We want to offer a floor-standing arc welding robot with six axes. The customers are builders of welding cells, who sell to small metalworking shops that run two shifts and have no robot technician. They compare prices, so this is a middle-priced machine, and they hate downtime: a worn wrist should be swapped on site within two hours with hand tools. Plan for 1,000 a year.

It has to carry 5 kg at the tool face, with the load's centre up to 100 mm out and 80 mm to the side, and reach 1.44 m from the turning axis to the wrist centre. The three big axes should manage at least 100°/s and the wrist axes 250°/s. I'd like 150° of swing to each side at the base and 100° of torch tilt each way. The wire tip must come back to a taught point within 0.1 mm. If the power fails, the arm has to stay where it is. It will live in weld spatter and grinding dust. With its welding gear it may weigh 270 kg at most, because that's what the cell builders' hoists lift.

Some things are fixed. The tool face is ISO 9409-1-40-4-M6. The cells have a plinth of 700 x 500 mm with three M16 holes: one 245 mm ahead of the turning axis, two 190 mm behind it and 320 mm apart. The robot carries our 7 kg wire feeder, which has four M6 feet 220 x 80 mm apart and must be insulated from the arm. Our control cabinet connects through one 42-pole power plug and one six-pole signal plug. Welding cable, gas hose and feeder cable come along the floor and must follow the arm without snagging.

---

**What the reach costs**

The reach sets nearly everything. I put the shoulder 150 mm ahead of the waist axis and 475 mm up, with a lower arm of 600 mm. The forearm axis runs 120 mm above the elbow, and the wrist centre lies 720 mm along it. With the lower arm leaning 70° forward, the reach is 150 + 600 x sin 70° + √(120² + 720²) = 1,444 mm.

The plain way to drive the elbow is a motor and gearbox on it. That is roughly 20 kg, and at full lean it adds 20 x 9.81 x 0.564 = 111 N m to the shoulder. I drive the elbow from the frame instead, through a crank of 170 mm, a parallel bar and an equal tail on the upper arm. Both big gearboxes then stand side by side on the frame and share their gears. The price is that the two arms must stay within about 70° of square to each other. Welding in front of the robot can live with that.

The shoulder still has to lift everything that hangs on the elbow: about 455 N m at full lean, an estimate to be weighed on the first arm. Two tension springs take most of it. Each has 7 mm wire, a mean diameter of 47 mm and 37 working coils, so its rate is 79,000 x 7⁴ / (8 x 47³ x 37) = 6.2 N/mm. They run from pins 152 mm above the shoulder to the elbow axis, and at 70° they are stretched by 163 mm. That gives 1.0 kN each on a lever of 151 mm, or 305 N m together. I count on 270, to allow for friction and wire tolerance, so 185 N m is left for a drive rated at 340. The most is about 205 N m, near 50° of lean, where the springs pull less. Without springs, 455 N m would need a larger motor.

**One gear train, three times**

Axes 1 to 3 share a two-stage spur train: 13 to 149 teeth of module 1, then 13 to 139 of module 1.5, which is 122.55 to 1. At 120°/s the motor turns at 2,451 rpm, out of 3,000. A 3 N m motor gives 368 N m before losses. At the peak of 700 N m the last mesh carries 700 / 0.104 = 6.7 kN on 26 mm of face. That is 172 MPa before the tooth's form factor and about 500 MPa at the root, so the gears are 16MnCr5, hobbed and case-hardened.

Bought precision reducers would have less play. At 3,000 trains a year I prefer our own hobbed gears for the price, and I come back to the play below.

Axis 1 only accelerates. I estimate 60 kg m² with the arm stretched out, and 500 N m brings that to 120°/s in about a quarter of a second. Axis 3 holds about 110 N m from payload, wrist and tube, even if I count nothing behind the elbow, against 340.

The arm and the crank are each bolted to their shaft by six M10 on a 50 mm circle, over a diamond-coated shim. At 40 kN a screw and a friction of 0.5 that holds 6 x 40 x 0.5 x 25 = 3,000 N m.

**A waist that lets cables through**

The waist's output shaft stands still, and its motor travels round it with the frame. The harness rises through the shaft's 44 mm bore and its twist is taken up in a loop inside the foot. The frame turns on a crossed roller bearing of 115 x 240 x 28, while the shaft sits in its own taper bearings. Two sets of bearings never share one axis exactly, so a thin pressed plate with a ring fold ties shaft to foot: stiff in torsion, soft in tilt.

From there the harness crosses the shoulder inside the fork and runs up the hollow lower arm. The welding lines go up a ball-and-socket link chain from the foot to the feeder's tray, away from the resolver cables. The feeder stands on four insulators.

**Keeping the wrist small**

Motors in the wrist would put 4.2 kg out at 720 mm, which is 30 N m on the elbow, and would sit in the spatter. I put them behind the elbow, where they help to balance the forearm. Belts drive two concentric shafts inside the tube. Each shaft turns a lay shaft in one cheek of the wrist fork, and that a crown wheel on axis 5. One tilts the head; the other turns the flange through a bevel pair. With planetary heads of 10 to 1, axis 5 comes to 50 to 1 and axis 6 to 25 to 1. The controller corrects for the coupling between axes 4, 5 and 6.

The brief's load asks 5 x 9.81 x √(185² + 80²) / 1,000 = 9.9 N m of axis 5, which is rated at 13, and 3.9 N m of axis 6, rated at 6: its motor gives 0.32 x 25 = 8 N m before losses. But axis 6 is driven across axis 5, and its bevel pair doubles the torque there. With the load out to the wrong side, the tilt drive has to hold 9.1 + 2 x 3.9 = 16.9 N m, above its rating and below its peak of 22. Axis 4 has two spur stages of 51 to 1 and 28 N m, against the same 9.9 N m with the wrist bent square, plus at most 10 N m that the two shafts put on the tube.

**Castings, bar and sheet**

Foot, frame and gearbox covers are grey iron, sand cast. A welded frame would need two gearboxes and a turntable joined up and then bored anyway; one cored casting gives me all three. Lower arm, crank, bar and tube are ductile iron, because they take shocks. The lower arm's wall of 7 mm is set by pouring and stiffness: beside its hand hole, peak torque gives only about 10 MPa. Elbow housing and wrist fork are cast aluminium, since they ride on the arm. At 1,000 a year sand moulds suit these sizes, and they ask for draft, machining stock and seats that can be bored together. Shafts are turned and ground; plates are laser cut. Motors, bearings, seals, bevel gears, belts and springs are bought.

**Putting it together**

The taper bearings come apart, and that decides the order. Cones are pressed onto the gear shafts on the bench and most cups into the housings. The output and pinion shafts are meshed first and go in as a pair, because the pinion's lower cone (at the waist, its first wheel) can't pass the output wheel afterwards. The turntable goes onto the foot, then come the side gearboxes, the lower arm with its crank, and the upper arm on two stub shafts. Springs, feeder, harness and torch follow. For service, the wrist is a greased unit on four M6 screws and two dowels.

**Check against the brief**

- Payload of 5 kg: met on static torque at axes 1 to 4 and 6. Missed at axis 5 with the load fully to one side: 16.9 N m against 13, so the arm may pass through that pose but not rest in it. Motor 5 must be of axis 4's 0.64 N m size, which gives 26 N m; belt and gears have to be recalculated for it. It would reach 69 mm to the side, and the feeder's strut there stands at 66, so that strut has to step outward above its foot, and the tray has to widen with it. The foot must stay where it is, because the spring passes close outside it at full reach. Torch and collision sensor take 1.9 kg of it.
- Reach: met, 1,444 mm against 1,440.
- Speed: met at axes 1 to 3 with 120°/s against 100, and at axes 4 to 6, each moving alone, with 280°/s against 250. To keep the flange still while the head tilts, motor 6 has to turn 2.5 x 2 x 10 = 50 times as fast as the tilt, and its 3,000 rpm allow 360°/s. With a 20:1 head they would allow only 180°/s.
- Travel: met, 170° each way at the waist and 115° at the tilt, where 150° and 100° are asked.
- Return within 0.1 mm: to be tested where a point is always approached from the same side, and missed when the waist reverses. The last mesh has 0.08 mm of play at a radius of 104 mm, which is 1.1 mm at full reach. The lay gears add up to 0.65 mm at the wire tip, and axis 4's last mesh about 0.4 mm. The crown bevels are drawn with 0.12 mm at a radius of 30 mm, another 1.7 mm at the tip, which their shims have to close. Programs must approach seams from one side; ground teeth, set closer, would lessen the play. Split, sprung wheels in both stages of waist and axis 4 and in the wrist would take most of it out, at a higher price, but not the play of the planetary heads, which has to be measured: does the buyer need 0.1 mm from both sides?
- Holding without power: to be tested. All six motors have spring-closed brakes. Axis 2 needs up to 205 / 122.55 = 1.7 N m at the motor, and 3.7 N m if both springs are gone. The brakes' torque isn't specified yet and has to be fixed with the motor maker.
- Mass: not shown yet. I estimate about 240 kg with welding gear, against 270; the pieces' weights have to be added up before release.
- Plinth, tool face, plugs and feeder feet: met. The foot covers 620 x 440 mm of the 700 x 500, with one bolt 245 mm ahead and two 190 mm behind, 320 mm apart. The flange has four M6 on a 40 mm circle, the sockets have 42 and six poles, and the feeder's M6 feet stand 220 x 80 mm apart on their insulators.
- Life in two shifts: not shown. At peak torque the flanks of the last mesh bear about 1,600 MPa, above the 1,500 or so that case-hardened teeth endure for good. Gears, bearings, springs and belts have to be calculated for a real welding cycle, and that mesh widened if it falls short.
- Wrist swap in two hours: to be tested.
- Welding lines that follow without snagging: to be tested, above all at both ends of the waist's travel.
- Spatter and dust: to be tested. Gearboxes and elbow bearings have seals. So has the wrist, but the keyway in its tilting head leaves a slit of 4 x 0.3 mm over the key, which we fill with sealant as the trunnion goes in. The ball bearings of the tilt axis and in the spring eyes stand in the open, so they are bought with seals.
- Price: not costed. Castings, gears and bought parts need quotes at 1,000 a year first.

There are two more weak spots. With the lower arm far back, the parallel bar can meet the waist motor, so the controller holds axis 3 under about 25° at 45° back and 5° at 70°. And the hard stops of axes 1, 2 and 4 lie beyond the controller's limits, while axes 3, 5 and 6 have none, so we set those limits before the first move. An overrun of axis 3 could break the bar and drop the upper arm, so it needs buffered hard stops. The bar's room depends on axis 2 as well, so a further buffer must catch the bar itself ahead of the waist motor; the places and strength of them all have to be worked out.

The model below still lacks the larger motor 5 with its strut and tray, the stops for axis 3 and the bar, and the split wheels. The motor, the stops, the brakes' torque and the sums of mass and life hold up its release; the play waits for the buyer's answer.

design.py (build123d, millimetres) builds the pieces and their assembly, and ends with product, the parts list, where each made piece names the folder of its shop programs. Its other words: bodies: what moves as one, the first standing still; joins: how the copies of a body hold; joints: a tree, each at 0 in the pose drawn; loops: pins that close a linkage; couples: gears, screws, belts and cables; springs: their two ends; cables: drawn only; order: each copy with the way it comes from, and how far; show: about six seconds of the product at work; stands: false if it is held, hung or bolted down; mounted: what a wall, door or bench holds; part_of: the larger machine; yearly: how many are made in a year; spec: the ratings, loads, sizes and flows of such a product; drives: what moves each axis; tools: tool points with their payload; harnesses: wires and cables with their ends, holds and runs, cut to length. Part 1 of 4:

FILE: design.py
"""Six-axis arc welding robot with a parallelogram arm: 5 kg payload, 1.44 m reach."""
import math
from collections import namedtuple
from functools import cache

from build123d import *


# ---------------------------------------------------------------- axes and pose
SHOULDER_X, SHOULDER_Z = 150, 475
ARM, ELBOW_RISE, FOREARM, HAND = 600, 120, 720, 85
TAIL = 170  # crank, and tail of the upper arm
WAIST, LEAN, LIFT, BEND = -17, -15, 16.5, -60  # axes 1, 2, 3 and 5 as drawn
STOCK = 2.5  # machining stock on castings
DRAFT = 1.5
EDGE = 0.5  # lead-in chamfer
PRESS, TIGHT, RING_FIT = 0.02, 0.03, 0.01  # interference: usual, of loaded pins, of a ball bearing on its k5 journal or a dowel in grey iron
SHIM = 0.5  # picked from 0.3 to 0.7, to set a preload or a mesh
FRICTION_SHIM = 0.15  # diamond-coated: the bolted faces of axes 1 to 3 then hold four times the peak torque
STUD, STUD_HOLE = 6, 7.5  # of the cable clamps
PITCH = {3: 0.5, 4: 0.7, 5: 0.8, 6: 1, 8: 1.25, 10: 1.5, 12: 1.5, 16: 2, 17: 1, 20: 1.5, 32: 1.5, 33: 2, 60: 2}
CLEAR = {3: 3.4, 4: 4.5, 5: 5.5, 6: 6.6, 8: 9, 10: 11, 16: 18}
SHEET, PLATE, THICK_PLATE = 3.04, 4.76, 6.35

# ---------------------------------------------------------------- gears
Gear = namedtuple("Gear", "module teeth shift z0 z1")
BACKLASH = 0.04
OUTPUT_GEAR, SECOND_PINION = Gear(1.5, 139, -0.4, 30, 56), Gear(1.5, 13, 0.4, 26, 57)
FIRST_GEAR, MOTOR_PINION = Gear(1, 149, -0.4, 57, 67), Gear(1, 13, 0.4, 57, 69)
ROLL_GEAR, ROLL_PINION = Gear(1, 105, -0.4, -13, 3), Gear(1, 13, 0.4, -28, 5)
ROLL_FIRST_GEAR, ROLL_MOTOR_PINION = Gear(0.8, 82, -0.4, -36, -28), Gear(0.8, 13, 0.4, -37, -27)
SHAFT_GEAR, LAY_GEAR = Gear(1, 42, 0, -5, 5), Gear(1, 21, 0, 0.5, 10.5)
Bevel = namedtuple("Bevel", "module teeth mate face shift")
LAY_BEVEL, CROWN_BEVEL = Bevel(1, 12, 60, 9, 0.4), Bevel(1, 60, 12, 9, -0.4)
FLANGE_BEVEL, CROSS_BEVEL = Bevel(1.25, 20, 40, 8, 0), Bevel(1.25, 40, 20, 8, 0)
BELT_PITCH, BELT_WIDTH, BELT_CENTRES, MOTOR_TEETH, SHAFT_TEETH = 5, 15, 36.8, 15, 30  # HTD 190-5M-15


def centres(a, b):
    return a.module * (a.teeth + b.teeth) / 2


def tip(gear):
    return gear.module * (gear.teeth + 2 + 2 * gear.shift)


PINION_X = centres(OUTPUT_GEAR, SECOND_PINION)
MOTOR_X = PINION_X + centres(FIRST_GEAR, MOTOR_PINION)
ROLL_PINION_X = centres(ROLL_GEAR, ROLL_PINION)
ROLL_MOTOR_X = ROLL_PINION_X + centres(ROLL_FIRST_GEAR, ROLL_MOTOR_PINION)

# ---------------------------------------------------------------- where the links stand
WAIST_BOX_Z, WAIST_BOX_TURN, WAIST_CASE_TURN = 172, 148, 10
WAIST_FOLD = 33 * 360 / FIRST_GEAR.teeth  # the waist motor stands 33 teeth round its first wheel
SIDE_BOX_Y, SIDE_BOX_LEAN = 76, 42
SPRING_Y, SPRING_RISE = 104, 152
SIDES = (-1, 1)  # right, left


def polar(r, angle, x=0, y=0):
    return x + r * math.cos(math.radians(angle)), y + r * math.sin(math.radians(angle))


def circle_of(d, count, start=0, x=0):
    return [polar(d / 2, start + 360 * k / count, x) for k in range(count)]


def corners(x, y):
    return [(x, y), (-x, y), (-x, -y), (x, -y)]


def top(z):
    return Pos(0, 0, z)


def under(z):
    return Pos(0, 0, z) * Rot(180, 0, 0)


def flank(side, y):
    """A face that looks to the right (-1) or left (1), y from the middle."""
    return Rot(-90 * side, 0, 0) * Pos(0, 0, y)


def on_flank(side, points):
    return [(x, -side * z) for x, z in points]


def flipped(points):
    return [(x, -y) for x, y in points]


def spot(place, x=0, y=0, z=0):
    return (place * Pos(x, y, z)).position


def way(place, x=0, y=0, z=0):
    return spot(place, x, y, z) - spot(place)


FOOT = Rot(0, 0, -WAIST)
SHOULDER = Pos(SHOULDER_X, 0, SHOULDER_Z)
# A gearbox's z runs along its output shaft toward the motor side, its x toward the motor.
SIDE_BOXES = [SHOULDER * Rot(0, 180 - SIDE_BOX_LEAN, 0) * flank(s, SIDE_BOX_Y) for s in SIDES]
WAIST_BOX = Pos(0, 0, WAIST_BOX_Z) * Rot(0, 0, WAIST_BOX_TURN)
WAIST_CASE = WAIST_BOX * Rot(0, 0, WAIST_CASE_TURN)
BOXES = [WAIST_BOX, *SIDE_BOXES]
LOWER = SHOULDER * Rot(0, LEAN, 0)
CRANK = SHOULDER * Rot(0, -LIFT, 0)
UPPER = Pos(spot(LOWER, z=ARM)) * Rot(0, -LIFT, 0)
BAR = Pos(spot(CRANK, -TAIL)) * Rot(0, LEAN, 0)
# Along the tube z runs forward, x to the right and y down.
TUBE_AXIS = Plane((0, 0, ELBOW_RISE), x_dir=(0, -1, 0), z_dir=(1, 0, 0)).location
ROLL = UPPER * TUBE_AXIS
WRIST = ROLL * top(FOREARM)
TILT = WRIST * Rot(BEND, 0, 0)
ACROSS = [Rot(0, 90, 0), Rot(0, -90, 0)]  # along axis 5, to the right and to the left
TOOL = TILT * top(HAND)
SPRING_SPAN = spot(UPPER) - spot(SHOULDER, z=SPRING_RISE)
SPRINGS = [Plane(spot(SHOULDER, 0, s * SPRING_Y, SPRING_RISE), x_dir=(0, 1, 0), z_dir=SPRING_SPAN).location for s in SIDES]

# ---------------------------------------------------------------- features
# Holes go down from a face: drill, tap, ream, dowel (reamed to its floor in a jig), sink (countersink), mill (counterbore) or bore (a seat, to IT7).
Cut = namedtuple("Cut", "kind face points d depth through", defaults=[0, False])
# A turned shape starts at z; outside and inside are steps (diameter, up to z). Diameter 0 is solid. bevel: a larger chamfer at the far end.
Turned = namedtuple("Turned", "z outside inside bevel", defaults=[(), 0])
CENTRE = [(0, 0)]
DRILL_POINT = 0.18  # height of a 140 degree point, in diameters


def drill_depth(cut):
    return cut.depth + (0 if cut.through else {"tap": 2 * PITCH.get(cut.d, 0), "ream": 1}.get(cut.kind, 0))


def drill_size(cut):
    if cut.kind in ("ream", "dowel"):
        return round(cut.d - 0.2, 1) if cut.d < 13 else round(cut.d) - 0.5
    return round(cut.d - PITCH[cut.d] + 0.01, 1) if cut.kind == "tap" else cut.d


def revolved(points):
    with BuildPart() as part:
        with BuildSketch(Plane.XZ):
            Polygon(*points, align=None)
        revolve(axis=Axis.Z)
    return part.part


def hole_shape(cut):
    r, core, end = cut.d / 2, drill_size(cut) / 2, -drill_depth(cut)
    if cut.kind == "sink":
        return revolved([(0, 0), (r, 0), (0, -r)])
    if cut.kind == "dowel":
        return revolved([(0, 0), (r, 0), (r, end), (core, end), (0, end - 0.6 * core)])
    mouth = [(0, 0), (r + EDGE, 0), (r, -EDGE)] if cut.kind == "bore" else [(0, 0), (r, 0)]
    if cut.through or cut.kind in ("bore", "mill"):
        return revolved([*mouth, (r, end), (0, end)])
    step = [(r, -cut.depth), (core, -cut.depth)] if core < r else []
    return revolved([*mouth, *step, (core, end), (0, end - 2 * core * DRILL_POINT)])


def holes(cuts):
    for cut in cuts:
        with Locations(*places(cut)):
            add(hole_shape(cut), mode=Mode.SUBTRACT)


def places(cut, lift=0):
    return [cut.face * Pos(x, y, lift) for x, y in cut.points]


def countersunk(face, points, size, depth):
    return [Cut("drill", face, points, CLEAR[size], depth, True), Cut("sink", face, points, 2.24 * size)]


def contour(z, steps, sense, bevel=0):
    """Radius and z along the outside (sense 1) or the bore (-1), with each standing corner chamfered."""
    points = []
    for k, (d, end) in enumerate(steps):
        for at, other, along in ((z, k - 1, 1), (end, k + 1, -1)):
            drop = sense * (d - steps[other][0]) / 2 if 0 <= other < len(steps) else EDGE
            c = (drop if drop < 2 * EDGE else min(EDGE, (end - z) / 3)) if d else 0
            points += [(d / 2 - sense * c, at), (d / 2, at + along * min(c, (end - z) / 3))][::along] if c > 0.01 else [(d / 2, at)]
        z = end
    if bevel:
        points[-2:] = [(d / 2, z - bevel), (d / 2 - bevel, z)]
    return [p for k, p in enumerate(points) if k == 0 or math.dist(p, points[k - 1]) > 1e-6]


def turned(shape):
    inside = shape.inside or [(0, shape.outside[-1][1])]
    return revolved(contour(shape.z, shape.outside, 1, shape.bevel) + contour(shape.z, inside, -1)[::-1])


def disc(d, z0, z1, at=Pos(), points=CENTRE, mode=Mode.ADD, draft=0):
    """A round boss or pocket; with draft it is d across at z1 and widens toward z0."""
    wide = d / 2 + abs(z1 - z0) * math.tan(math.radians(draft))
    with Locations(*[at * Pos(x, y) for x, y in points]):
        add(revolved([(0, z0), (wide, z0), (d / 2, z1), (0, z1)]), mode=mode)


def block(x0, x1, y0, y1, z0, z1, at=Pos(), mode=Mode.ADD):
    with Locations(at * Pos((x0 + x1) / 2, (y0 + y1) / 2, (z0 + z1) / 2)):
        Box(abs(x1 - x0), abs(y1 - y0), abs(z1 - z0), mode=mode)


def oval(r0, r1, span):
    """Two circles, span apart along x, and their tangents."""
    a = math.degrees(math.acos((r0 - r1) / span))
    with BuildSketch() as sketch:
        with BuildLine():
            ThreePointArc(polar(r0, a), (-r0, 0), polar(r0, -a))
            Line(polar(r0, -a), polar(r1, -a, span))
            ThreePointArc(polar(r1, -a, span), (span + r1, 0), polar(r1, a, span))
            Line(polar(r1, a, span), polar(r0, a))
        make_face()
    return sketch.sketch


def rounded(points, radius):
    area = sum(a[0] * b[1] - a[1] * b[0] for a, b in zip(points, points[1:] + points[:1]))
    with BuildSketch() as sketch:
        Polygon(*(points if area > 0 else points[::-1]), align=None)
        if radius:
            fillet(sketch.vertices(), radius)
    return sketch.sketch


def panel(x0, x1, y0, y1, radius):
    return rounded([(x0, y0), (x1, y0), (x1, y1), (x0, y1)], radius)


def prism(sketch, z0, z1, at=Pos(), mode=Mode.ADD):
    extrude(at * top(z0) * sketch, amount=z1 - z0, dir=way(at, z=1), mode=mode)


def oval_body(r0, r1, span, z0, z1, edge=0, draft=DRAFT):
    """An oval at z0 that narrows by its draft toward z1, where its edge is rounded."""
    less = abs(z1 - z0) * math.tan(math.radians(draft))
    a = math.degrees(math.acos((r0 - r1) / span))
    sense = math.copysign(1, z1 - z0)

    def half_section(r):
        with BuildSketch(Plane.XZ) as sketch:
            Polygon(*[(0, z0), (r, z0), (r - less, z1), (0, z1)][::int(sense)], align=None)
            if edge:
                fillet(sketch.vertices().sort_by_distance((r, z1))[0], edge)
        return sketch.sketch

    with BuildPart() as part:
        revolve(Rot(0, 0, a) * half_section(r0), Axis.Z, 360 - 2 * a)
        revolve(Pos(span, 0) * Rot(0, 0, -a) * half_section(r1), Axis((span, 0, 0), (0, 0, 1)), 2 * a)
        for s in SIDES:
            extrude(Rot(0, 0, s * a) * Pos(r0 - r1, 0) * half_section(r1), amount=span * math.sin(math.radians(a)), dir=(*polar(1, s * (a - 90)), 0))
        if r0 > r1:
            prism(rounded([(0, 0), polar(r0 - r1, -a), (span, 0), polar(r0 - r1, a)], 0), z0, z1)
    return part.part


def limb_section(x0, x1, half, radius):
    """A rounded box whose two ends lean in from the parting at y = 0."""
    lean = half * math.tan(math.radians(DRAFT))
    with BuildSketch() as sketch:
        Polygon((x1, 0), (x1 - lean, half), (x0 + lean, half), (x0, 0), (x0 + lean, -half), (x1 - lean, -half), align=None)
        fillet([v for v in sketch.vertices() if abs(v.Y) > 1], radius)
    return sketch.sketch


def limb(rows, wall=0, stations=14):
    """A smooth body along z through rows (z, x0, x1, half width, corner radius); with wall, the room inside it."""
    rates = [[(v - u) / (b[0] - a[0]) for u, v in zip(a, b)] for a, b in zip(rows, rows[1:])]
    slopes = [rates[0], *([2 * p * q / (p + q) if p * q > 0 else 0 for p, q in zip(a, b)] for a, b in zip(rates, rates[1:])), rates[-1]]
    sections = []
    for i in range(stations + 1):
        z = rows[0][0] + (rows[-1][0] - rows[0][0]) * i / stations
        k = max(j for j in range(len(rates)) if rows[j][0] <= z)
        h = rows[k + 1][0] - rows[k][0]
        t = (z - rows[k][0]) / h
        _, x0, x1, half, radius = [(1 + 2 * t) * (1 - t) ** 2 * a + t * (1 - t) ** 2 * h * p + t * t * (3 - 2 * t) * b + t * t * (t - 1) * h * q
                                   for a, b, p, q in zip(rows[k], rows[k + 1], slopes[k], slopes[k + 1])]
        sections.append(top(z) * limb_section(x0 + wall, x1 - wall, half - wall, radius - wall))
    with BuildPart() as part:
        loft(sections)
    return part.part


def half_tooth(teeth, module, shift, r, play=BACKLASH):
    """Half the angle that a 20 degree involute tooth takes at radius r."""
    pressure, pitch = math.radians(20), teeth * module / 2
    at = math.acos(min(1, pitch * math.cos(pressure) / r))
    thick = module * (math.pi / 2 + 2 * shift * math.tan(pressure)) - play
    return math.degrees(thick / 2 / pitch + math.tan(pressure) - pressure - math.tan(at) + at)


def gear_outline(gear, over=0):
    root, crest = tip(gear) / 2 - 2.25 * gear.module, tip(gear) / 2 + over
    start = max(root, gear.teeth * gear.module / 2 * math.cos(math.radians(20)))
    flank_points = [(r, half_tooth(gear.teeth, gear.module, gear.shift, r)) for r in (start, (start + crest) / 2, crest)]
    foot, step, edges = flank_points[0][1], 360 / gear.teeth, []
    for k in range(gear.teeth):
        up, down = ([polar(r, k * step + s * a) for r, a in flank_points] for s in SIDES)
        edges += [Edge.make_three_point_arc(*up), Edge.make_line(up[2], down[2]), Edge.make_three_point_arc(*down[::-1])]
        floor = [down[0], polar(root, k * step + foot), polar(root, (k + 1) * step - foot), polar(start, (k + 1) * step - foot)]
        edges += [Edge.make_line(a, b) for a, b in zip(floor, floor[1:]) if math.dist(a, b) > 1e-6]
    return Face(Wire(edges))


def teeth(gear):
    """Cuts the gaps of a spur gear into its blank."""
    rim = Face(Wire.make_circle(tip(gear) / 2 + 1), [gear_outline(gear, 0.05).outer_wire()])
    extrude(top(gear.z0) * rim, amount=gear.z1 - gear.z0, dir=(0, 0, 1), mode=Mode.SUBTRACT)


Key = namedtuple("Key", "width height length shaft z")  # DIN 6885 A, on the +x side


def key_floor(key):
    return key.shaft / 2 - 0.6 * key.height


def key_roof(key):
    return key_floor(key) + key.height + 0.3


def key_place(key):
    return Pos(key_floor(key), 0, key.z) * Rot(0, 90, 0)


def key_outline(key):
    with BuildSketch() as sketch:
        SlotOverall(key.length, key.width)
    return sketch.sketch


def make_key(key):
    with BuildPart() as part:
        extrude(key_outline(key), key.height)
    return part.part


def key_seat(*keys):
    for key in keys:
        add(key_place(key) * make_key(key), mode=Mode.SUBTRACT)


def keyway(key):
    block(0, key_roof(key), -key.width / 2, key.width / 2, key.z - 20, key.z + 20, mode=Mode.SUBTRACT)


Flat = namedtuple("Flat", "x z0 z1")


def flats(items):
    for flat in items:
        block(flat.x, flat.x + 10, -15, 15, flat.z0, flat.z1, mode=Mode.SUBTRACT)


def bent(points, thickness, radius):
    """The section of a bent sheet along its middle line."""
    with BuildSketch() as sketch:
        with BuildLine():
            FilletPolyline(*points, radius=radius + thickness / 2)
        trace(line_width=thickness)
    return sketch.sketch


# ---------------------------------------------------------------- foot
FOOT_R, FOOT_RIM, FOOT_PARTING, FOOT_EDGE, FOOT_TOP, FOOT_WALL = 207, 5, 6, 82, 98, 8
FOOT_REAR, FOOT_FRONT, FOOT_HALF, FOOT_FLANGE = -345, 275, 222, 22
FLOOR_BOLTS, BOLT_SEAT, PAD_D = [(-190, -160), (-190, 160), (245, 0)], 25, 42
WEDGE_FRONT, WEDGE_TOP, WEDGE_LIP, WEDGE_HALF, WEDGE_TOP_HALF = -152, 163, 20, 136, 100
SLOPE_RUN = (WEDGE_TOP - WEDGE_LIP) / 2
SLOPE = Plane((FOOT_REAR + SLOPE_RUN, 0, WEDGE_LIP + SLOPE_RUN), x_dir=(0, -1, 0), z_dir=(-1, 0, 1)).location
STOP_R = 139  # circle of the waist's stop pin
Bearing = namedtuple("Bearing", "bore outside width cup", defaults=[0])
MAIN_BEARING, MAIN_BEARING_Z = Bearing(115, 240, 28), 68
OUTER_BOLTS, INNER_BOLTS = circle_of(217, 12, 15), circle_of(139, 12, 15)
HAT_SHEET, HAT_HEIGHT, HAT_R, HAT_FOLD_R, HAT_RADIUS = 1.52, 14, 50, 88, 4
HAT_Z, FOOT_SHELF = MAIN_BEARING_Z - HAT_SHEET, 52
CROWN_BOLTS, CABLE_BORE = circle_of(57, 12), 44
BOTTOM_SCREWS = [*[polar(192, s * a) for s in SIDES for a in (35, 105)], (-290, 120), (-290, -120)]
PLATE_SCREWS, EARTH_AT = corners(86, 86), (-120, 0)  # earth screw
FOOT_CUTS = [
    Cut("bore", top(FOOT_TOP), CENTRE, MAIN_BEARING.outside + 0.1, FOOT_TOP - HAT_Z),
    Cut("drill", top(HAT_Z), OUTER_BOLTS, CLEAR[8], HAT_Z - FOOT_SHELF, True),
    Cut("drill", under(0), FLOOR_BOLTS, CLEAR[16], BOLT_SEAT, True),
    Cut("bore", under(0), FLOOR_BOLTS[:2], 25, 8),  # seats of the locating sleeves
    Cut("tap", under(FOOT_RIM), BOTTOM_SCREWS, 5, 12),
    Cut("tap", under(FOOT_SHELF), [EARTH_AT], 5, 9),
    Cut("tap", SLOPE, PLATE_SCREWS, 5, 10),
]


def wedge(wall, z0):
    """The connector housing at the rear of the foot, or with wall the room in it."""
    slant = wall * math.sqrt(2)
    side = [(FOOT_REAR - 1 + slant, z0), (WEDGE_FRONT + 3 - wall, z0), (WEDGE_FRONT - 3 - wall, WEDGE_TOP - wall),
            (FOOT_REAR + 2 * SLOPE_RUN + slant - wall, WEDGE_TOP - wall), (FOOT_REAR + slant, WEDGE_LIP)]
    end = [(wall - WEDGE_HALF, z0), (WEDGE_HALF - wall, z0), (WEDGE_TOP_HALF - wall, WEDGE_TOP), (wall - WEDGE_TOP_HALF, WEDGE_TOP)]
    with BuildPart() as part:
        prism(rounded(side, 0), -WEDGE_HALF, WEDGE_HALF, flank(-1, 0))
        prism(rounded(end, 0), FOOT_REAR - 5, 0, Plane.YZ.location, Mode.INTERSECT)
        fillet([e for e in part.edges() if e.center().Z > z0 + 1], 5)
    return part.part


def drum(wall, z0):
    with BuildSketch(Plane.XZ) as section:
        Polygon((0, z0), (FOOT_R - wall, z0), (FOOT_R - 4 - wall, FOOT_EDGE - wall), (125, FOOT_TOP - 3 - wall), (0, FOOT_TOP - 3 - wall), align=None)
        fillet(section.vertices().sort_by_distance((FOOT_R, FOOT_EDGE))[0], 14 - wall)
    return section.sketch


@cache
def foot_body():
    flange = [(20, 200), (-225, FOOT_HALF), (-250, 100), (-250, -100), (-225, -FOOT_HALF), (20, -200)]
    with BuildPart() as foot:
        revolve(drum(0, FOOT_RIM), Axis.Z)
        add(wedge(0, FOOT_RIM))
        loft([top(FOOT_PARTING) * rounded(flange, 28), top(FOOT_FLANGE) * rounded([(0.99 * x, 0.99 * y) for x, y in flange], 28)])
        with Locations((170, 0)):
            add(oval_body(60, FOOT_FRONT - FLOOR_BOLTS[2][0], FLOOR_BOLTS[2][0] - 170, FOOT_PARTING, FOOT_FLANGE, 3))
        disc(36, FOOT_FLANGE - 1, BOLT_SEAT, points=FLOOR_BOLTS, draft=5)
        disc(PAD_D, FOOT_PARTING + 1, 0, points=FLOOR_BOLTS, draft=3)
        disc(262, FOOT_TOP - 6, FOOT_TOP, draft=10)
        loft([top(85) * panel(-165, -134, -9, 9, 3), top(155) * panel(-165, -136, -7, 7, 3)])  # stop lug
    return foot.part


@cache
def foot_room():
    with BuildPart() as room:
        revolve(drum(FOOT_WALL, 0), Axis.Z)
        add(wedge(FOOT_WALL, 0))
        disc(260, FOOT_TOP, FOOT_SHELF, mode=Mode.SUBTRACT, draft=3)  # bearing shelf
        add(revolved([(0, FOOT_SHELF - 1), (99, FOOT_SHELF - 1), (98, HAT_Z + STOCK), (117, HAT_Z + STOCK), (116, FOOT_TOP + 20), (0, FOOT_TOP + 20)]))
        disc(18, FOOT_EDGE, -1, points=BOTTOM_SCREWS[:4], mode=Mode.SUBTRACT, draft=DRAFT)
        disc(22, FOOT_EDGE, -1, points=BOTTOM_SCREWS[4:], mode=Mode.SUBTRACT, draft=DRAFT)
        loft([SLOPE * panel(-78, 78, -70, 76, 10), SLOPE * Pos(0, -9, -9) * panel(-79, 79, -71, 77, 10)])
    return room.part


@cache
def foot_casting():
    with BuildPart() as foot:
        add(foot_body())
        add(foot_room(), mode=Mode.SUBTRACT)
    return foot.part


def make_foot():
    with BuildPart() as part:
        add(foot_casting())
        holes(FOOT_CUTS)
    return part.part


BOARD_SIZE, BOARD_THICK, BOARD_POST = (90, 130), 1.6, 8
BOARD_HOLES = corners(40, 60)
BOARD_AT = Pos(-215, -45, FOOT_RIM + BOARD_POST)
TRUNK_CLAMP_AT = (-110, 110)
BOTTOM_CUTS = [
    *countersunk(under(0), BOTTOM_SCREWS, 5, PLATE),
    Cut("tap", top(PLATE), [tuple(spot(BOARD_AT, x, y))[:2] for x, y in BOARD_HOLES], 3, PLATE, True),
    Cut("tap", top(PLATE), [TRUNK_CLAMP_AT], 4, PLATE, True),
]


def bottom_cover_outline():
    with BuildSketch() as sketch:
        Circle(FOOT_R - 3)
        add(panel(FOOT_REAR + 4, 0, 4 - WEDGE_HALF, WEDGE_HALF - 4, 8))
    return sketch.sketch


def make_bottom_cover():
    with BuildPart() as part:
        extrude(bottom_cover_outline(), PLATE)
        holes(BOTTOM_CUTS)
    return part.part


POWER_AT, SIGNAL_AT, USER_AT, AIR_AT, BUTTON_AT = (-42, 22), (8, -42), (-34, -42), (-62, -42), (62, -5)
POWER_CUTOUT, POWER_PITCH = (35, 65), (32, 83)  # Han 10B, the housing of the 42-pin insert
SOCKET_D, AIR_D, PANEL_NUT = 20, 12, 4
POST_SCREWS, POST_X, POST_WIDTH, POST_EYE = [(12, -9), (12, 19)], 40, (-22, 32), (74, 179)
CLAMP_SCREWS, CHAIN_LINE_AT, CHAIN_LINE_D = [(-26, 0), (26, 0)], circle_of(46, 3, 90), (14, 8, 7)  # welding cable, gas hose, control cable
LINE_COLLAR = 1.5  # room round each line for the clamp's collar
CONNECTOR_CUTS = [Cut("tap", top(THICK_PLATE), POST_SCREWS, 6, THICK_PLATE, True)]
PANEL = FOOT * SLOPE * top(THICK_PLATE)


def connector_plate_outline():
    with BuildSketch() as sketch:
        RectangleRounded(190, 190, 6)
        with Locations(POWER_AT):
            Rectangle(*POWER_CUTOUT, mode=Mode.SUBTRACT)
        for points, d in ((PLATE_SCREWS, CLEAR[5]), ([SIGNAL_AT, USER_AT, BUTTON_AT], SOCKET_D + 0.3), ([AIR_AT], AIR_D + 0.3)):
            with Locations(*points):
                Circle(d / 2, mode=Mode.SUBTRACT)
    return sketch.sketch


POWER_SCREWS = [(POWER_AT[0] + x, POWER_AT[1] + y) for x, y in corners(POWER_PITCH[0] / 2, POWER_PITCH[1] / 2)]
CONNECTOR_CUTS.append(Cut("tap", top(THICK_PLATE), POWER_SCREWS, 4, THICK_PLATE, True))


def make_connector_plate():
    with BuildPart() as part:
        extrude(connector_plate_outline(), THICK_PLATE)
        holes(CONNECTOR_CUTS)
    return part.part


POST_TOE, POST_KNEE, POST_RADIUS = 0, 22, 11


def chain_post_outline():
    """The upright leaf: x up the connector plate, y out of it."""
    (low, high), (x, y) = POST_WIDTH, POST_EYE
    with BuildSketch() as sketch:
        Polygon((low, POST_KNEE), (high, POST_KNEE), (high, 102), (x + 18, y - 18), (x - 18, y + 18), (low, 124), align=None)
        with Locations(POST_EYE):
            Circle(40)
            for at, size in zip(flipped(CHAIN_LINE_AT), CHAIN_LINE_D):
                with Locations(at):
                    Circle(size / 2 + LINE_COLLAR, mode=Mode.SUBTRACT)
            with Locations(*CLAMP_SCREWS):
                Circle(CLEAR[6] / 2, mode=Mode.SUBTRACT)
    return sketch.sketch


def make_chain_post():
    with BuildPart() as part:
        half = THICK_PLATE / 2
        knee = bent([(POST_TOE, half), (POST_X + half, half), (POST_X + half, POST_KNEE)], THICK_PLATE, POST_RADIUS)
        prism(knee, -POST_WIDTH[1], -POST_WIDTH[0], flank(-1, 0))
        prism(chain_post_outline(), POST_X, POST_X + THICK_PLATE, Plane.YZ.location)
        disc(CLEAR[6], 0, THICK_PLATE, points=POST_SCREWS, mode=Mode.SUBTRACT)
    return part.part


HAT_BRIM = MAIN_BEARING.outside / 2 - 0.5


def hat_line(start, end):
    """The middle of the coupling plate's sheet: crown, wall, brim with its ring fold, and the clamped edge."""
    m, brim = HAT_SHEET / 2, HAT_SHEET / 2 - 2
    return [(start, HAT_HEIGHT + m), (HAT_R - 4, HAT_HEIGHT + m), (HAT_R + 2, brim), (HAT_FOLD_R - 9, brim), (HAT_FOLD_R - 2, brim - 4), (HAT_FOLD_R + 7, m), (end, m)]


def make_coupling_plate():  # stiff in torsion, soft in tilt
    with BuildPart() as part:
        revolve(Plane.XZ * bent(hat_line(CABLE_BORE / 2 + 1, HAT_BRIM), HAT_SHEET, HAT_RADIUS), Axis.Z)
        disc(CLEAR[8], -1, 3, points=OUTER_BOLTS, mode=Mode.SUBTRACT)
        disc(CLEAR[6], 0, 2 * HAT_HEIGHT, points=CROWN_BOLTS, mode=Mode.SUBTRACT)
    return part.part


CLAMP_RING = Turned(0, [(72, 6)], [(CABLE_BORE, 6)])
CLAMP_RING_CUTS = [Cut("drill", top(6), CROWN_BOLTS, CLEAR[6], 6, True)]


def make_clamp_ring():
    with BuildPart() as part:
        add(turned(CLAMP_RING))
        holes(CLAMP_RING_CUTS)
    return part.part


# ---------------------------------------------------------------- the gear train of axes 1 to 3
OUTPUT_BEARING, PINION_BEARING = Bearing(70, 100, 20, 16), Bearing(15, 35, 11.75, 10)  # 32914, 30202
OUTPUT_SEAL = Bearing(70, 90, 10)
OUTPUT_JOURNAL, PINION_JOURNAL = OUTPUT_BEARING.bore + 2 * PRESS, PINION_BEARING.bore + PRESS
BOX_BACK, BOX_FLOOR, BOX_SEAT, BOX_SPLIT, BOX_ROOF, BOX_FACE, BOX_TOP_SEAT = 2, 12, 14, 62, 71, 79, 88
PINION_SEATS = (SECOND_PINION.z0 - PINION_BEARING.width, 74 + PINION_BEARING.width)
SHIM_SEAT = BOX_TOP_SEAT + SHIM
WEB_Z, WHEEL_PILOT = 46, 76
WHEEL_SCREWS, WHEEL_PINS = circle_of(98, 8, 22.5), circle_of(98, 2)
SHAFT_STEPS = [(OUTPUT_JOURNAL, 34), (78, 36), (116, WEB_Z), (WHEEL_PILOT - 0.02, 68)]
SHAFT_FLANGE_CUTS = [Cut("tap", top(WEB_Z), WHEEL_SCREWS, 8, 10, True), Cut("drill", top(WEB_Z), WHEEL_PINS, 8, 10, True)]
CROWN_Z = HAT_Z + HAT_HEIGHT + HAT_SHEET + FRICTION_SHIM - WAIST_BOX_Z
WAIST_SHAFT = Turned(CROWN_Z, [*SHAFT_STEPS, (OUTPUT_JOURNAL, 99)], [(CABLE_BORE, 99)])
CROWN_TURN = Rot(0, 0, -WAIST - WAIST_BOX_TURN)
WAIST_SHAFT_CUTS = [*SHAFT_FLANGE_CUTS, Cut("tap", CROWN_TURN * under(CROWN_Z), CROWN_BOLTS, 6, 15)]
ARM_BOLTS, CENTRE_PIN = circle_of(50, 6), 16
SHOULDER_SHAFT = Turned(FRICTION_SHIM, [*SHAFT_STEPS, (OUTPUT_JOURNAL, BOX_TOP_SEAT)], [(CENTRE_PIN + 0.03, BOX_TOP_SEAT)])  # retaining compound seals the pin
SHOULDER_SHAFT_CUTS = [*SHAFT_FLANGE_CUTS, Cut("drill", top(BOX_TOP_SEAT), ARM_BOLTS, 12, BOX_TOP_SEAT, True)]
OUTPUT_WHEEL = Turned(OUTPUT_GEAR.z0, [(tip(OUTPUT_GEAR), OUTPUT_GEAR.z1)], [(180, WEB_Z), (WHEEL_PILOT, OUTPUT_GEAR.z1)])
OUTPUT_WHEEL_CUTS = [*countersunk(top(OUTPUT_GEAR.z1), WHEEL_SCREWS, 8, 10), Cut("drill", top(OUTPUT_GEAR.z1), WHEEL_PINS, 8, 10, True)]
PINION_SHAFT = Turned(15, [(PINION_JOURNAL, SECOND_PINION.z0), (tip(SECOND_PINION), SECOND_PINION.z1), (16 + PRESS, 73.5), (PINION_JOURNAL, 85)])
FIRST_WHEEL = Turned(FIRST_GEAR.z0, [(tip(FIRST_GEAR), FIRST_GEAR.z1), (27, 74)], [(16, 74)])
PINION_KEY = Key(5, 5, 12, 16, 66)


def make_waist_shaft():
    with BuildPart() as part:
        add(turned(WAIST_SHAFT))
        holes(WAIST_SHAFT_CUTS)
    return part.part


def make_shoulder_shaft():
    with BuildPart() as part:
        add(turned(SHOULDER_SHAFT))
        holes(SHOULDER_SHAFT_CUTS)
    return part.part


def make_output_wheel():
    with BuildPart() as part:
        add(turned(OUTPUT_WHEEL))
        holes(OUTPUT_WHEEL_CUTS)
        teeth(OUTPUT_GEAR)
    return part.part


def make_pinion_shaft():
    with BuildPart() as part:
        add(turned(PINION_SHAFT))
        key_seat(PINION_KEY)
        teeth(SECOND_PINION)
    return part.part


def make_first_wheel():
    with BuildPart() as part:
        add(turned(FIRST_WHEEL))
        keyway(PINION_KEY)
        teeth(FIRST_GEAR)
    return part.part


# ---------------------------------------------------------------- frame and its covers
# The gears run in oil: joint faces and the heads of the arm bolts take liquid gasket, and no other screw hole opens into the oil. All screws of the arm take thread locker.
BOX_R, BOX_END_R, BOX_WALL = 130, 91, 21
BOX_SCREWS = [(-119, 0), (MOTOR_X + 80, 0), *[(x, s * y) for s in SIDES for x, y in (polar(119, 130), polar(119, 88), (80, 105), (160, 89), polar(80, 66, MOTOR_X))]]
BOX_DOWELS = [polar(119, 155), polar(119, -155)]
MOTOR_CIRCLE, MOTOR_PILOT, MOTOR_SEAT, PLUG_SEAT = 110, 50, BOX_FACE + 8, BOX_FACE + 3
WAIST_END_R, WAIST_SPAN, WAIST_WALL = 115, 112, 18
WAIST_SCREWS = [(-121, 0), (WAIST_SPAN + 106, 0), *[(x, s * y) for s in SIDES for x, y in (polar(121, 138), polar(121, 96), (72, 112), polar(106, 70, WAIST_SPAN), polar(106, 35, WAIST_SPAN))]]
WAIST_DOWELS = [polar(121, 159), polar(106, -18, WAIST_SPAN)]
WAIST_MOTOR_XY, WAIST_MOTOR_SEAT, WAIST_MOTOR_TURN, WAIST_BOSS = polar(MOTOR_X - PINION_X, WAIST_FOLD, PINION_X), 128, 180 - WAIST_BOX_TURN, 100
SEAT_BOSS, PINION_BOSS, DECK_PARTING = 30, 24, BOX_FACE - 6
ROOF_BOSS_D, ROOF_BOSS = 54, 93  # holds and closes the upper seat of each pinion shaft
CAP_SCREWS, CAP_SEAT, CAP_D = circle_of(148, 3, 60), 91, 136
OIL_PLUGS = [polar(92, 112), polar(92, -112)]
WAIST_PLUG, WAIST_DRAIN, SPOT_FACE = [(160, -55)], [(180, -25)], 1.5
HARNESS_SCREWS = circle_of(112, 3, 0)
HORN_Y, HORN_FACE, ANCHOR_D, LUG_SCREWS = 112, 124, 16, [(-17, SPRING_RISE - 8), (17, SPRING_RISE - 8)]
BUFFERS, BUFFER, BUFFER_PIN = [polar(104, 187), polar(104, -29)], Bearing(16, 26, 22), 40  # about axis 2
# A rib on the floor of each side gearbox ties both bearing bosses to the rim, and feeds them in the mould
RIB_WIDTH, RIB_TOP, RIB_START, RIB_END = 22, PINION_BOSS - 2, OUTPUT_BEARING.outside / 2, MOTOR_X + BOX_END_R - BOX_WALL
FORK_CLAMPS = [(-100, -62), (-192, -92)]  # about axis 2


def lower_seats(at):
    return [Cut("bore", at * top(SEAT_BOSS), CENTRE, OUTPUT_BEARING.outside - PRESS, SEAT_BOSS - BOX_SEAT),
            Cut("bore", at * top(BOX_SEAT), CENTRE, OUTPUT_SEAL.outside, BOX_SEAT - BOX_BACK, True),
            Cut("bore", at * top(PINION_BOSS), [(PINION_X, 0)], PINION_BEARING.outside - PRESS, PINION_BOSS - PINION_SEATS[0])]


def upper_seats(at, motor_seat, motor=(MOTOR_X, 0), turn=0):
    return [Cut("bore", at * under(BOX_ROOF), [(PINION_X, 0)], PINION_BEARING.outside - PRESS, PINION_SEATS[1] + SHIM - BOX_ROOF),
            Cut("bore", at * top(motor_seat), [motor], MOTOR_PILOT, motor_seat - BOX_ROOF, True),
            Cut("tap", at * Pos(*motor, motor_seat), circle_of(MOTOR_CIRCLE, 4, 45 + turn), 6, 10)]


def bearing_bosses(at):
    disc(120, BOX_FLOOR - 1, SEAT_BOSS, at, draft=3)
    disc(50, BOX_FLOOR - 1, PINION_BOSS, at, [(PINION_X, 0)], draft=3)


BUFFER_CUTS = [Cut("dowel", SHOULDER * flank(-s, -SIDE_BOX_Y - BOX_BACK), on_flank(-s, BUFFERS), BUFFER.bore - PRESS, BUFFER_PIN - BUFFER.width) for s in SIDES]
FORK_CLAMP_CUT = Cut("tap", BUFFER_CUTS[0].face, on_flank(1, FORK_CLAMPS), 6, STUD_HOLE)
FRAME_CUTS = [
    Cut("bore", WAIST_BOX * under(BOX_ROOF), CENTRE, OUTPUT_BEARING.outside, SHIM_SEAT - BOX_ROOF),
    Cut("bore", WAIST_BOX * under(SHIM_SEAT), CENTRE, OUTPUT_SEAL.outside, WAIST_BOSS - SHIM_SEAT, True),
    *upper_seats(WAIST_BOX, WAIST_MOTOR_SEAT, WAIST_MOTOR_XY, WAIST_MOTOR_TURN),
    Cut("tap", WAIST_CASE * under(BOX_SEAT), WAIST_SCREWS, 6, 15),
    Cut("ream", WAIST_CASE * under(BOX_SEAT), flipped(WAIST_DOWELS), 6 - RING_FIT, 11),
    Cut("tap", WAIST_CASE * top(PLUG_SEAT), WAIST_PLUG, 12, PLUG_SEAT - BOX_ROOF, True),
    Cut("tap", top(WAIST_BOX_Z + WAIST_BOSS), HARNESS_SCREWS, 5, 11),
    *[cut for s, box in zip(SIDES, SIDE_BOXES) for cut in (
        *lower_seats(box),
        Cut("tap", box * top(BOX_SPLIT), BOX_SCREWS, 6, 14),
        Cut("ream", box * top(BOX_SPLIT), BOX_DOWELS, 6 - RING_FIT, 11),
        Cut("ream", SHOULDER * flank(s, HORN_FACE), on_flank(s, [(0, SPRING_RISE)]), ANCHOR_D, HORN_FACE - HORN_Y, True),
        Cut("tap", SHOULDER * flank(s, HORN_FACE), on_flank(s, LUG_SCREWS), 6, HORN_FACE - HORN_Y, True))],
    *BUFFER_CUTS, FORK_CLAMP_CUT,
]


@cache
def frame_casting():
    inside = (BOX_R - BOX_WALL, BOX_END_R - BOX_WALL, MOTOR_X)
    with BuildPart() as frame:
        add(WAIST_CASE * oval_body(BOX_R - 1, WAIST_END_R - 1, WAIST_SPAN, BOX_SEAT, BOX_FACE, 6, -DRAFT))
        disc(124, BOX_ROOF, WAIST_BOSS, WAIST_BOX, draft=4)
        disc(ROOF_BOSS_D, DECK_PARTING, ROOF_BOSS, WAIST_BOX, [(PINION_X, 0)], draft=5)  # behind the waist motor
        disc(22, DECK_PARTING, PLUG_SEAT, WAIST_CASE, WAIST_PLUG, draft=5)
        pedestal = WAIST_BOX * Pos(*WAIST_MOTOR_XY) * Rot(0, 0, WAIST_MOTOR_TURN)
        loft([pedestal * top(z) * panel(-half, half, -half, half, r) for z, half, r in ((DECK_PARTING, 53, 22), (WAIST_MOTOR_SEAT, 50.5, 14))])
        for s, box in zip(SIDES, SIDE_BOXES):
            add(box * oval_body(BOX_R, BOX_END_R, MOTOR_X, BOX_SPLIT, BOX_BACK, 18))
            loft([top(z) * panel(x0, x1, s * y0, s * y1, 20) for z, x0, x1, y0, y1 in ((244, -80, 74, 64, 110), (300, -76, 120, 73, 122), (380, -50, 205, 81, 128))])
            prism(rounded([(-36, 115), (36, 115), (24, SPRING_RISE + 16), (-24, SPRING_RISE + 16)], 8), -s * HORN_Y, -s * (HORN_FACE - 1.5), SHOULDER * flank(-1, 0))
            prism(rounded([(-30, BOX_R + 3), (30, BOX_R + 3), (23, SPRING_RISE + 15), (-23, SPRING_RISE + 15)], 7), -s * HORN_Y, -s * HORN_FACE, SHOULDER * flank(-1, 0))
        add(WAIST_CASE * oval_body(BOX_R - WAIST_WALL + 1, WAIST_END_R - WAIST_WALL + 1, WAIST_SPAN, BOX_SEAT - 4, BOX_ROOF, 3), mode=Mode.SUBTRACT)
        disc(40, WAIST_MOTOR_SEAT + 4, BOX_ROOF - 1, pedestal, mode=Mode.SUBTRACT, draft=2)
        disc(82, WAIST_BOSS + 4, BOX_ROOF - 1, WAIST_BOX, mode=Mode.SUBTRACT, draft=2)
        for s, box in zip(SIDES, SIDE_BOXES):
            add(box * oval_body(*inside, BOX_SPLIT + 4, BOX_FLOOR, 3), mode=Mode.SUBTRACT)
            bearing_bosses(box)
            add(box * Pos(RIB_START, 0) * oval_body(RIB_WIDTH / 2, RIB_WIDTH / 2, RIB_END - RIB_START, BOX_FLOOR - 1, RIB_TOP, 3, 3))
            disc(30, BOX_FLOOR - 1, 27, SHOULDER * flank(s, SIDE_BOX_Y), on_flank(s, BUFFERS), draft=3)
            disc(82, BOX_BACK - 6, SEAT_BOSS + 6, box, mode=Mode.SUBTRACT, draft=2)
        disc(18, BOX_FLOOR - 1, BOX_FLOOR + 5, SHOULDER * flank(-1, SIDE_BOX_Y), FORK_CLAMPS, draft=5)
    return frame.part


def make_frame():
    with BuildPart() as part:
        add(frame_casting())
        holes(FRAME_CUTS)
    return part.part


NECK_Z, NECK_PILOT = MAIN_BEARING_Z + MAIN_BEARING.width - WAIST_BOX_Z, 4
STOP_AT, STOP_PIN, STOP_BOSS = [polar(STOP_R, -WAIST_BOX_TURN)], 20, -6
WAIST_JOINT = Rot(0, 0, WAIST_CASE_TURN) * top(BOX_SEAT)
DOWEL_HOLE, DOWEL_SLOT = 6 + PRESS, 8  # the first dowel places the cover, and the second clocks it in a slot that points at the first
DOWEL_SLOT_AT = WAIST_JOINT * Plane(WAIST_DOWELS[1], x_dir=Vector(WAIST_DOWELS[1]) - Vector(WAIST_DOWELS[0])).location
WAIST_COVER_CUTS = [
    *lower_seats(Pos()),
    Cut("drill", WAIST_JOINT, WAIST_SCREWS, CLEAR[6], BOX_SEAT - BOX_BACK, True),
    Cut("ream", WAIST_JOINT, WAIST_DOWELS[:1], DOWEL_HOLE, BOX_SEAT - BOX_BACK, True),
    Cut("ream", top(BOX_SEAT), STOP_AT, STOP_PIN - TIGHT, BOX_SEAT - STOP_BOSS, True),
    Cut("tap", WAIST_JOINT * top(BOX_FLOOR - BOX_SEAT), WAIST_DRAIN, 12, BOX_FLOOR - BOX_BACK, True),
    Cut("mill", WAIST_JOINT * under(BOX_BACK - BOX_SEAT), flipped(WAIST_DRAIN), 28, SPOT_FACE),
    Cut("tap", under(NECK_Z), INNER_BOLTS, 8, 18),
]


@cache
def waist_cover_body():
    case = Rot(0, 0, WAIST_CASE_TURN)
    with BuildPart() as cover:
        for z, edge in ((BOX_BACK, 2), (BOX_SEAT, 0)):
            add(case * oval_body(BOX_R + 2, WAIST_END_R + 2, WAIST_SPAN, BOX_FLOOR, z, edge))
        add(case * oval_body(BOX_R - WAIST_WALL, WAIST_END_R - WAIST_WALL, WAIST_SPAN, BOX_SEAT, BOX_FLOOR), mode=Mode.SUBTRACT)
        for z in (STOP_BOSS, BOX_SEAT):
            disc(42, BOX_FLOOR, z, points=STOP_AT, draft=3)
        add(revolved([(0, NECK_Z), (80, NECK_Z), (80.2, NECK_Z + 3), (96, NECK_Z + 6), (102, BOX_BACK - 3), (106, BOX_BACK + 1), (0, BOX_BACK + 1)]))
        disc(MAIN_BEARING.bore, NECK_Z - NECK_PILOT, NECK_Z + 1)
        bearing_bosses(Pos())
    return cover.part


@cache
def waist_cover_room():
    with BuildPart() as room:
        with BuildSketch(Plane.XZ) as section:
            Polygon((0, NECK_Z - 30), (46, NECK_Z - 30), (48, NECK_Z + 14), (58, NECK_Z + 25), (85, NECK_Z + 25), (89, BOX_BACK), (41, BOX_BACK), (39, SEAT_BOSS + 25), (0, SEAT_BOSS + 25), align=None)
            fillet([v for v in section.vertices() if v.X > 80], 6)
        revolve(axis=Axis.Z)
    return room.part


@cache
def waist_cover_casting():
    """Closes the waist gearbox from below, and stands with its hollow neck on the main bearing's inner ring."""
    with BuildPart() as cover:
        add(waist_cover_body())
        add(waist_cover_room(), mode=Mode.SUBTRACT)
    return cover.part


def dowel_slot_outline():
    with BuildSketch() as sketch:
        SlotOverall(DOWEL_SLOT, DOWEL_HOLE)
    return sketch.sketch


def make_waist_cover():
    with BuildPart() as part:
        add(waist_cover_casting())
        holes(WAIST_COVER_CUTS)
        prism(dowel_slot_outline(), BOX_BACK - BOX_SEAT, 0, DOWEL_SLOT_AT, Mode.SUBTRACT)
    return part.part


SCREW_WELL = 4
GEARBOX_COVER_CUTS = [
    Cut("bore", under(BOX_ROOF), CENTRE, OUTPUT_BEARING.outside, CAP_SEAT - BOX_ROOF, True),
    *upper_seats(Pos(), MOTOR_SEAT),
    Cut("ream", under(BOX_SPLIT), BOX_DOWELS, 6 + PRESS, 11),
    Cut("mill", top(BOX_FACE), BOX_SCREWS, 14, SCREW_WELL),
    Cut("drill", under(BOX_SPLIT), BOX_SCREWS, CLEAR[6], BOX_FACE - BOX_SPLIT, True),
    Cut("tap", top(CAP_SEAT), CAP_SCREWS, 6, 12),
    Cut("tap", top(PLUG_SEAT), OIL_PLUGS, 12, PLUG_SEAT - BOX_ROOF, True),
]


def cap_body(z0, z1, grow=0):
    disc(CAP_D + grow, z0, z1, draft=3)
    disc(20 + grow, z0, z1, points=CAP_SCREWS, draft=3)

@cache
def gearbox_cover_casting():
    with BuildPart() as cover:
        for z, edge in ((BOX_FACE, 3), (BOX_SPLIT, 0)):
            add(oval_body(BOX_R, BOX_END_R, MOTOR_X, BOX_ROOF, z, edge))
        disc(ROOF_BOSS_D, BOX_FACE - 1, ROOF_BOSS, points=[(PINION_X, 0)], draft=5)
        fillet([e for e in cover.edges().filter_by(GeomType.CIRCLE) if 26 < e.radius < 30], 3)
        cap_body(BOX_FACE - 1, CAP_SEAT, 2)
        loft([Pos(MOTOR_X, 0, z) * panel(-half, half, -half, half, 12) for z, half in ((BOX_FACE - 1, 50.5), (MOTOR_SEAT, 50))])
        disc(22, BOX_FACE - 1, PLUG_SEAT, points=OIL_PLUGS, draft=5)
        add(oval_body(BOX_R - BOX_WALL, BOX_END_R - BOX_WALL, MOTOR_X, BOX_SPLIT - 4, BOX_ROOF, 3), mode=Mode.SUBTRACT)
        disc(92, CAP_SEAT + 4, BOX_ROOF - 1, mode=Mode.SUBTRACT, draft=2)
        disc(42, CAP_SEAT, BOX_ROOF - 1, points=[(MOTOR_X, 0)], mode=Mode.SUBTRACT, draft=2)
    return cover.part


def make_gearbox_cover():
    with BuildPart() as part:
        add(gearbox_cover_casting())
        holes(GEARBOX_COVER_CUTS)
    return part.part


CAP_TOP, CAP_PARTING, CAP_WELL, CAP_SPIGOT = 107, 102, 9, OUTPUT_BEARING.outside - 0.1
BEARING_CAP_CUTS = [Cut("drill", top(CAP_TOP), CAP_SCREWS, CLEAR[6], CAP_TOP - CAP_SEAT, True), Cut("mill", top(CAP_TOP), CAP_SCREWS, 11, CAP_WELL)]


@cache
def bearing_cap_casting():
    """Its spigot preloads the taper roller bearings through a shim."""
    with BuildPart() as cap:
        for z in (CAP_SEAT, CAP_TOP):
            cap_body(CAP_PARTING, z, -2 * abs(z - CAP_PARTING) * math.tan(math.radians(3)))
        disc(CAP_SPIGOT, SHIM_SEAT, CAP_SEAT + 1)
        disc(88, BOX_TOP_SEAT - 4, CAP_PARTING, mode=Mode.SUBTRACT, draft=3)
    return cap.part


def make_bearing_cap():
    with BuildPart() as part:
        add(bearing_cap_casting())
        holes(BEARING_CAP_CUTS)
    return part.part


HARNESS_PLATE, LAMP_AT = top(WAIST_BOX_Z + WAIST_BOSS), (-44, 20)
HARNESS_PLATE_CUTS = [Cut("tap", top(THICK_PLATE), CENTRE, 32, THICK_PLATE, True), Cut("tap", top(THICK_PLATE), [LAMP_AT], 6, THICK_PLATE, True),
                      Cut("drill", top(THICK_PLATE), HARNESS_SCREWS, CLEAR[5], THICK_PLATE, True)]


def harness_plate_outline():
    with BuildSketch() as sketch:
        Circle(63)
    return sketch.sketch


def make_harness_plate():
    with BuildPart() as part:
        extrude(harness_plate_outline(), THICK_PLATE)
        holes(HARNESS_PLATE_CUTS)
    return part.part


LUG_WIDTH, LUG_FOOT, LUG_KNEE, LUG_LEAF, LUG_ANGLE, LUG_EYE, LUG_RADIUS = 56, SPRING_RISE - 18, SPRING_RISE + 22, 44, 30, 22, 6
LUG_EYE_AT = 25  # along the leaf
LUG_CUTS = [Cut("drill", top(PLATE), [(0, SPRING_RISE)], ANCHOR_D + 0.5, PLATE, True), Cut("drill", top(PLATE), LUG_SCREWS, CLEAR[6], PLATE, True),
            Cut("drill", Pos(0, LUG_KNEE, PLATE / 2) * Rot(LUG_ANGLE, 0, 0) * top(PLATE), [(0, LUG_EYE_AT)], LUG_EYE, 2 * PLATE, True)]


def make_lifting_lug():
    """y up from axis 2, z outward."""
    with BuildPart() as part:
        section = bent([(LUG_FOOT, PLATE / 2), (LUG_KNEE, PLATE / 2), polar(LUG_LEAF, LUG_ANGLE, LUG_KNEE, PLATE / 2)], PLATE, LUG_RADIUS)
        prism(section, -LUG_WIDTH / 2, LUG_WIDTH / 2, Plane.YZ.location)
        holes(LUG_CUTS)
    return part.part


# ---------------------------------------------------------------- lower arm, crank, bar and springs
ARM_ROWS = [(60, -33, 64, 72, 14), (105, -31, 63, 71, 15), (150, -29, 62, 63, 17), (200, -28, 60, 55, 18), (300, -28, 56, 50, 18), (420, -28, 50, 44, 18), (520, -29, 43, 43, 16), (ARM, -33, 34, 42, 14)]
ARM_WALL, CHEEK_R, CHEEK_IN, CHEEK_OUT, HEAD_R, HEAD_Y, HEAD_GAP, ELBOW_SEAT = 7, 88, 56, 74, 38, 45, 19, 31
SUPPORT_BEARING, ELBOW_BEARING = Bearing(80, 100, 10), Bearing(25, 47, 15, 11.5)  # 61816, 32005
HAND_HOLE, HAND_HOLE_Z, ARM_CLAMP_X = 50, 285, 44
REAR = Rot(0, -90, 0)  # its x runs up the arm
RECESS, RECESS_FLOOR = (395, 490, -23, 23, 10), 25.5
LOWER_ARM_CUTS = [
    Cut("tap", flank(-1, SIDE_BOX_Y), ARM_BOLTS, 10, SIDE_BOX_Y - CHEEK_IN, True),
    Cut("ream", flank(-1, SIDE_BOX_Y), CENTRE, CENTRE_PIN, SIDE_BOX_Y - CHEEK_IN, True),
    Cut("bore", flank(1, CHEEK_OUT), CENTRE, SUPPORT_BEARING.outside + 0.1, SUPPORT_BEARING.width),  # the ring is bonded where the crank centres it
    *[Cut("bore", flank(s, HEAD_Y), on_flank(s, [(0, ARM)]), ELBOW_BEARING.outside - PRESS, HEAD_Y - ELBOW_SEAT + SHIM) for s in SIDES],
    *[Cut("mill", flank(s, ELBOW_SEAT - SHIM), on_flank(s, [(0, ARM)]), 41, 3) for s in SIDES],
    Cut("tap", REAR * top(-ARM_CLAMP_X), [(HAND_HOLE_Z, 0)], 6, STUD_HOLE),
]
# The bolt circles of arm and crank are clocked to the teeth of their wheels.
ARM_CLOCK, CRANK_CLOCK = Rot(0, 180 - SIDE_BOX_LEAN - LEAN, 0), Rot(0, 180 - SIDE_BOX_LEAN + LIFT, 0)
LOWER_ARM_CUTS[0] = LOWER_ARM_CUTS[0]._replace(face=ARM_CLOCK * flank(-1, SIDE_BOX_Y))


@cache
def lower_arm_body():
    with BuildPart() as arm:
        add(limb(ARM_ROWS))
        for s in SIDES:
            disc(2 * CHEEK_R, 0, CHEEK_OUT, flank(s, 0), draft=DRAFT)
            disc(2 * HEAD_R, 0, HEAD_Y, top(ARM) * flank(s, 0), draft=DRAFT)
        disc(76, CHEEK_IN, SIDE_BOX_Y, flank(-1, 0), draft=3)
    return arm.part


@cache
def lower_arm_room():
    """The hollow, the fork at each end and the hand hole: one core."""
    with BuildPart() as room:
        add(limb(ARM_ROWS[:-1], ARM_WALL))
        block(-60, 90, -CHEEK_IN + 2, CHEEK_IN - 2, 0, ARM, mode=Mode.INTERSECT)
        disc(22, -ARM_CLAMP_X - 15, -ARM_CLAMP_X, REAR, [(HAND_HOLE_Z, 0)], Mode.SUBTRACT, draft=10)
        for s in SIDES:
            disc(2 * CHEEK_R + 10, 0, CHEEK_IN, flank(s, 0), draft=DRAFT)
            loft([flank(-1, s * y) * panel(less - 60, 65 - less, 512 + less, ARM + 70 - less, 16) for y, less in ((0, 0), (HEAD_GAP, 1))])
        disc(90, 0, CHEEK_OUT + 20, flank(1, 0), draft=DRAFT)
        disc(HAND_HOLE, 0, 60, REAR, [(HAND_HOLE_Z, 0)])
    return room.part


@cache
def lower_arm_casting():
    with BuildPart() as arm:
        add(lower_arm_body())
        add(lower_arm_room(), mode=Mode.SUBTRACT)
    return arm.part


def make_lower_arm():
    with BuildPart() as part:
        add(lower_arm_casting())
        prism(panel(*RECESS), RECESS_FLOOR, 40, REAR, Mode.SUBTRACT)
        holes(LOWER_ARM_CUTS)
    return part.part


BAR_BEARING, BAR_RING = Bearing(20, 35, 24), 12  # GEM 20 ESX-2LS
CRANK_DISC, CRANK_WEB, CRANK_EYE, CRANK_PARTING = (34, 54), (22, 44), 25, 40
CRANK_SPIGOT = SUPPORT_BEARING.bore + PRESS
CRANK_CUTS = [
    Cut("tap", CRANK_CLOCK * flank(1, SIDE_BOX_Y), ARM_BOLTS, 10, 25),
    Cut("ream", flank(1, SIDE_BOX_Y), CENTRE, CENTRE_PIN, SIDE_BOX_Y - CRANK_DISC[0], True),
    Cut("ream", flank(-1, -BAR_RING), [(-TAIL, 0)], BAR_BEARING.bore - PRESS, CRANK_WEB[1] + 2 - BAR_RING, True),
]


@cache
def crank_casting():
    seat = CHEEK_OUT - SUPPORT_BEARING.width
    left = flank(1, 0)
    with BuildPart() as crank:
        for end in CRANK_DISC:
            disc(2 * CHEEK_R - 4, CRANK_PARTING, end, left, draft=4)
        for end in CRANK_WEB:  # swept down, to pass behind the lower arm
            add(Pos(-TAIL, 0, 0) * Rot(0, 20, 0) * left * oval_body(CRANK_EYE, CRANK_EYE, 130, CRANK_PARTING, end, 3))
        disc(38, CRANK_PARTING, BAR_RING, left, [(-TAIL, 0)], draft=4)
        disc(38, CRANK_PARTING, CRANK_WEB[1] + 2, left, [(-TAIL, 0)], draft=4)
        disc(86, 50, seat, left, draft=2)
        disc(CRANK_SPIGOT, seat, SIDE_BOX_Y, left)
    return crank.part


def make_crank():
    with BuildPart() as part:
        add(crank_casting())
        holes(CRANK_CUTS)
    return part.part


CRANK_PIN = Turned(-22, [(40, -14), (25, -BAR_RING), (BAR_BEARING.bore, CRANK_WEB[1] + 1.5)])
CRANK_PIN_CUTS = [Cut("tap", top(CRANK_PIN.outside[-1][1]), CENTRE, 8, 20)]


def make_crank_pin():
    with BuildPart() as part:
        add(turned(CRANK_PIN))
        holes(CRANK_PIN_CUTS)
    return part.part


BAR_ROWS = [(15, -15, 15, 8, 5), (35, -16, 16, 9, 5), (100, -20, 20, 14, 7), (ARM / 2, -21, 21, 15, 8), (ARM - 100, -20, 20, 14, 7), (ARM - 35, -16, 16, 9, 5), (ARM - 15, -15, 15, 8, 5)]
BAR_EYE, BAR_FACE = 50, 10
BAR_CUTS = [Cut("bore", flank(-1, BAR_FACE), [(0, 0), (0, ARM)], BAR_BEARING.outside - PRESS, BAR_FACE + 6),
            Cut("mill", flank(-1, -6), [(0, 0), (0, ARM)], 31, BAR_FACE - 6, True)]


@cache
def parallel_bar_casting():
    with BuildPart() as bar:
        add(limb(BAR_ROWS, stations=20))
        for s in SIDES:
            disc(BAR_EYE, 0, BAR_FACE, flank(s, 0), on_flank(s, [(0, 0), (0, ARM)]), draft=3)
    return bar.part


def make_parallel_bar():
    with BuildPart() as part:
        add(parallel_bar_casting())
        holes(BAR_CUTS)
    return part.part


SPRING_D, SPRING_WIRE, SPRING_COILS, CONED_COILS = 54, 7, 37, 3
EYE_NECK, CONE_START, SPRING_START = 20, 50, 72
EYE_BEARING, EYE_R, EYE_FACE = Bearing(12, 28, 8), 19, 6  # 6001-2RS
# A rod in a tube keeps the long spring from whipping, and holds it if it breaks
GUIDE_TUBE, GUIDE_WALL, GUIDE_ROD, GUIDE_LENGTH = 15.875, 3.1, 9.525, 300
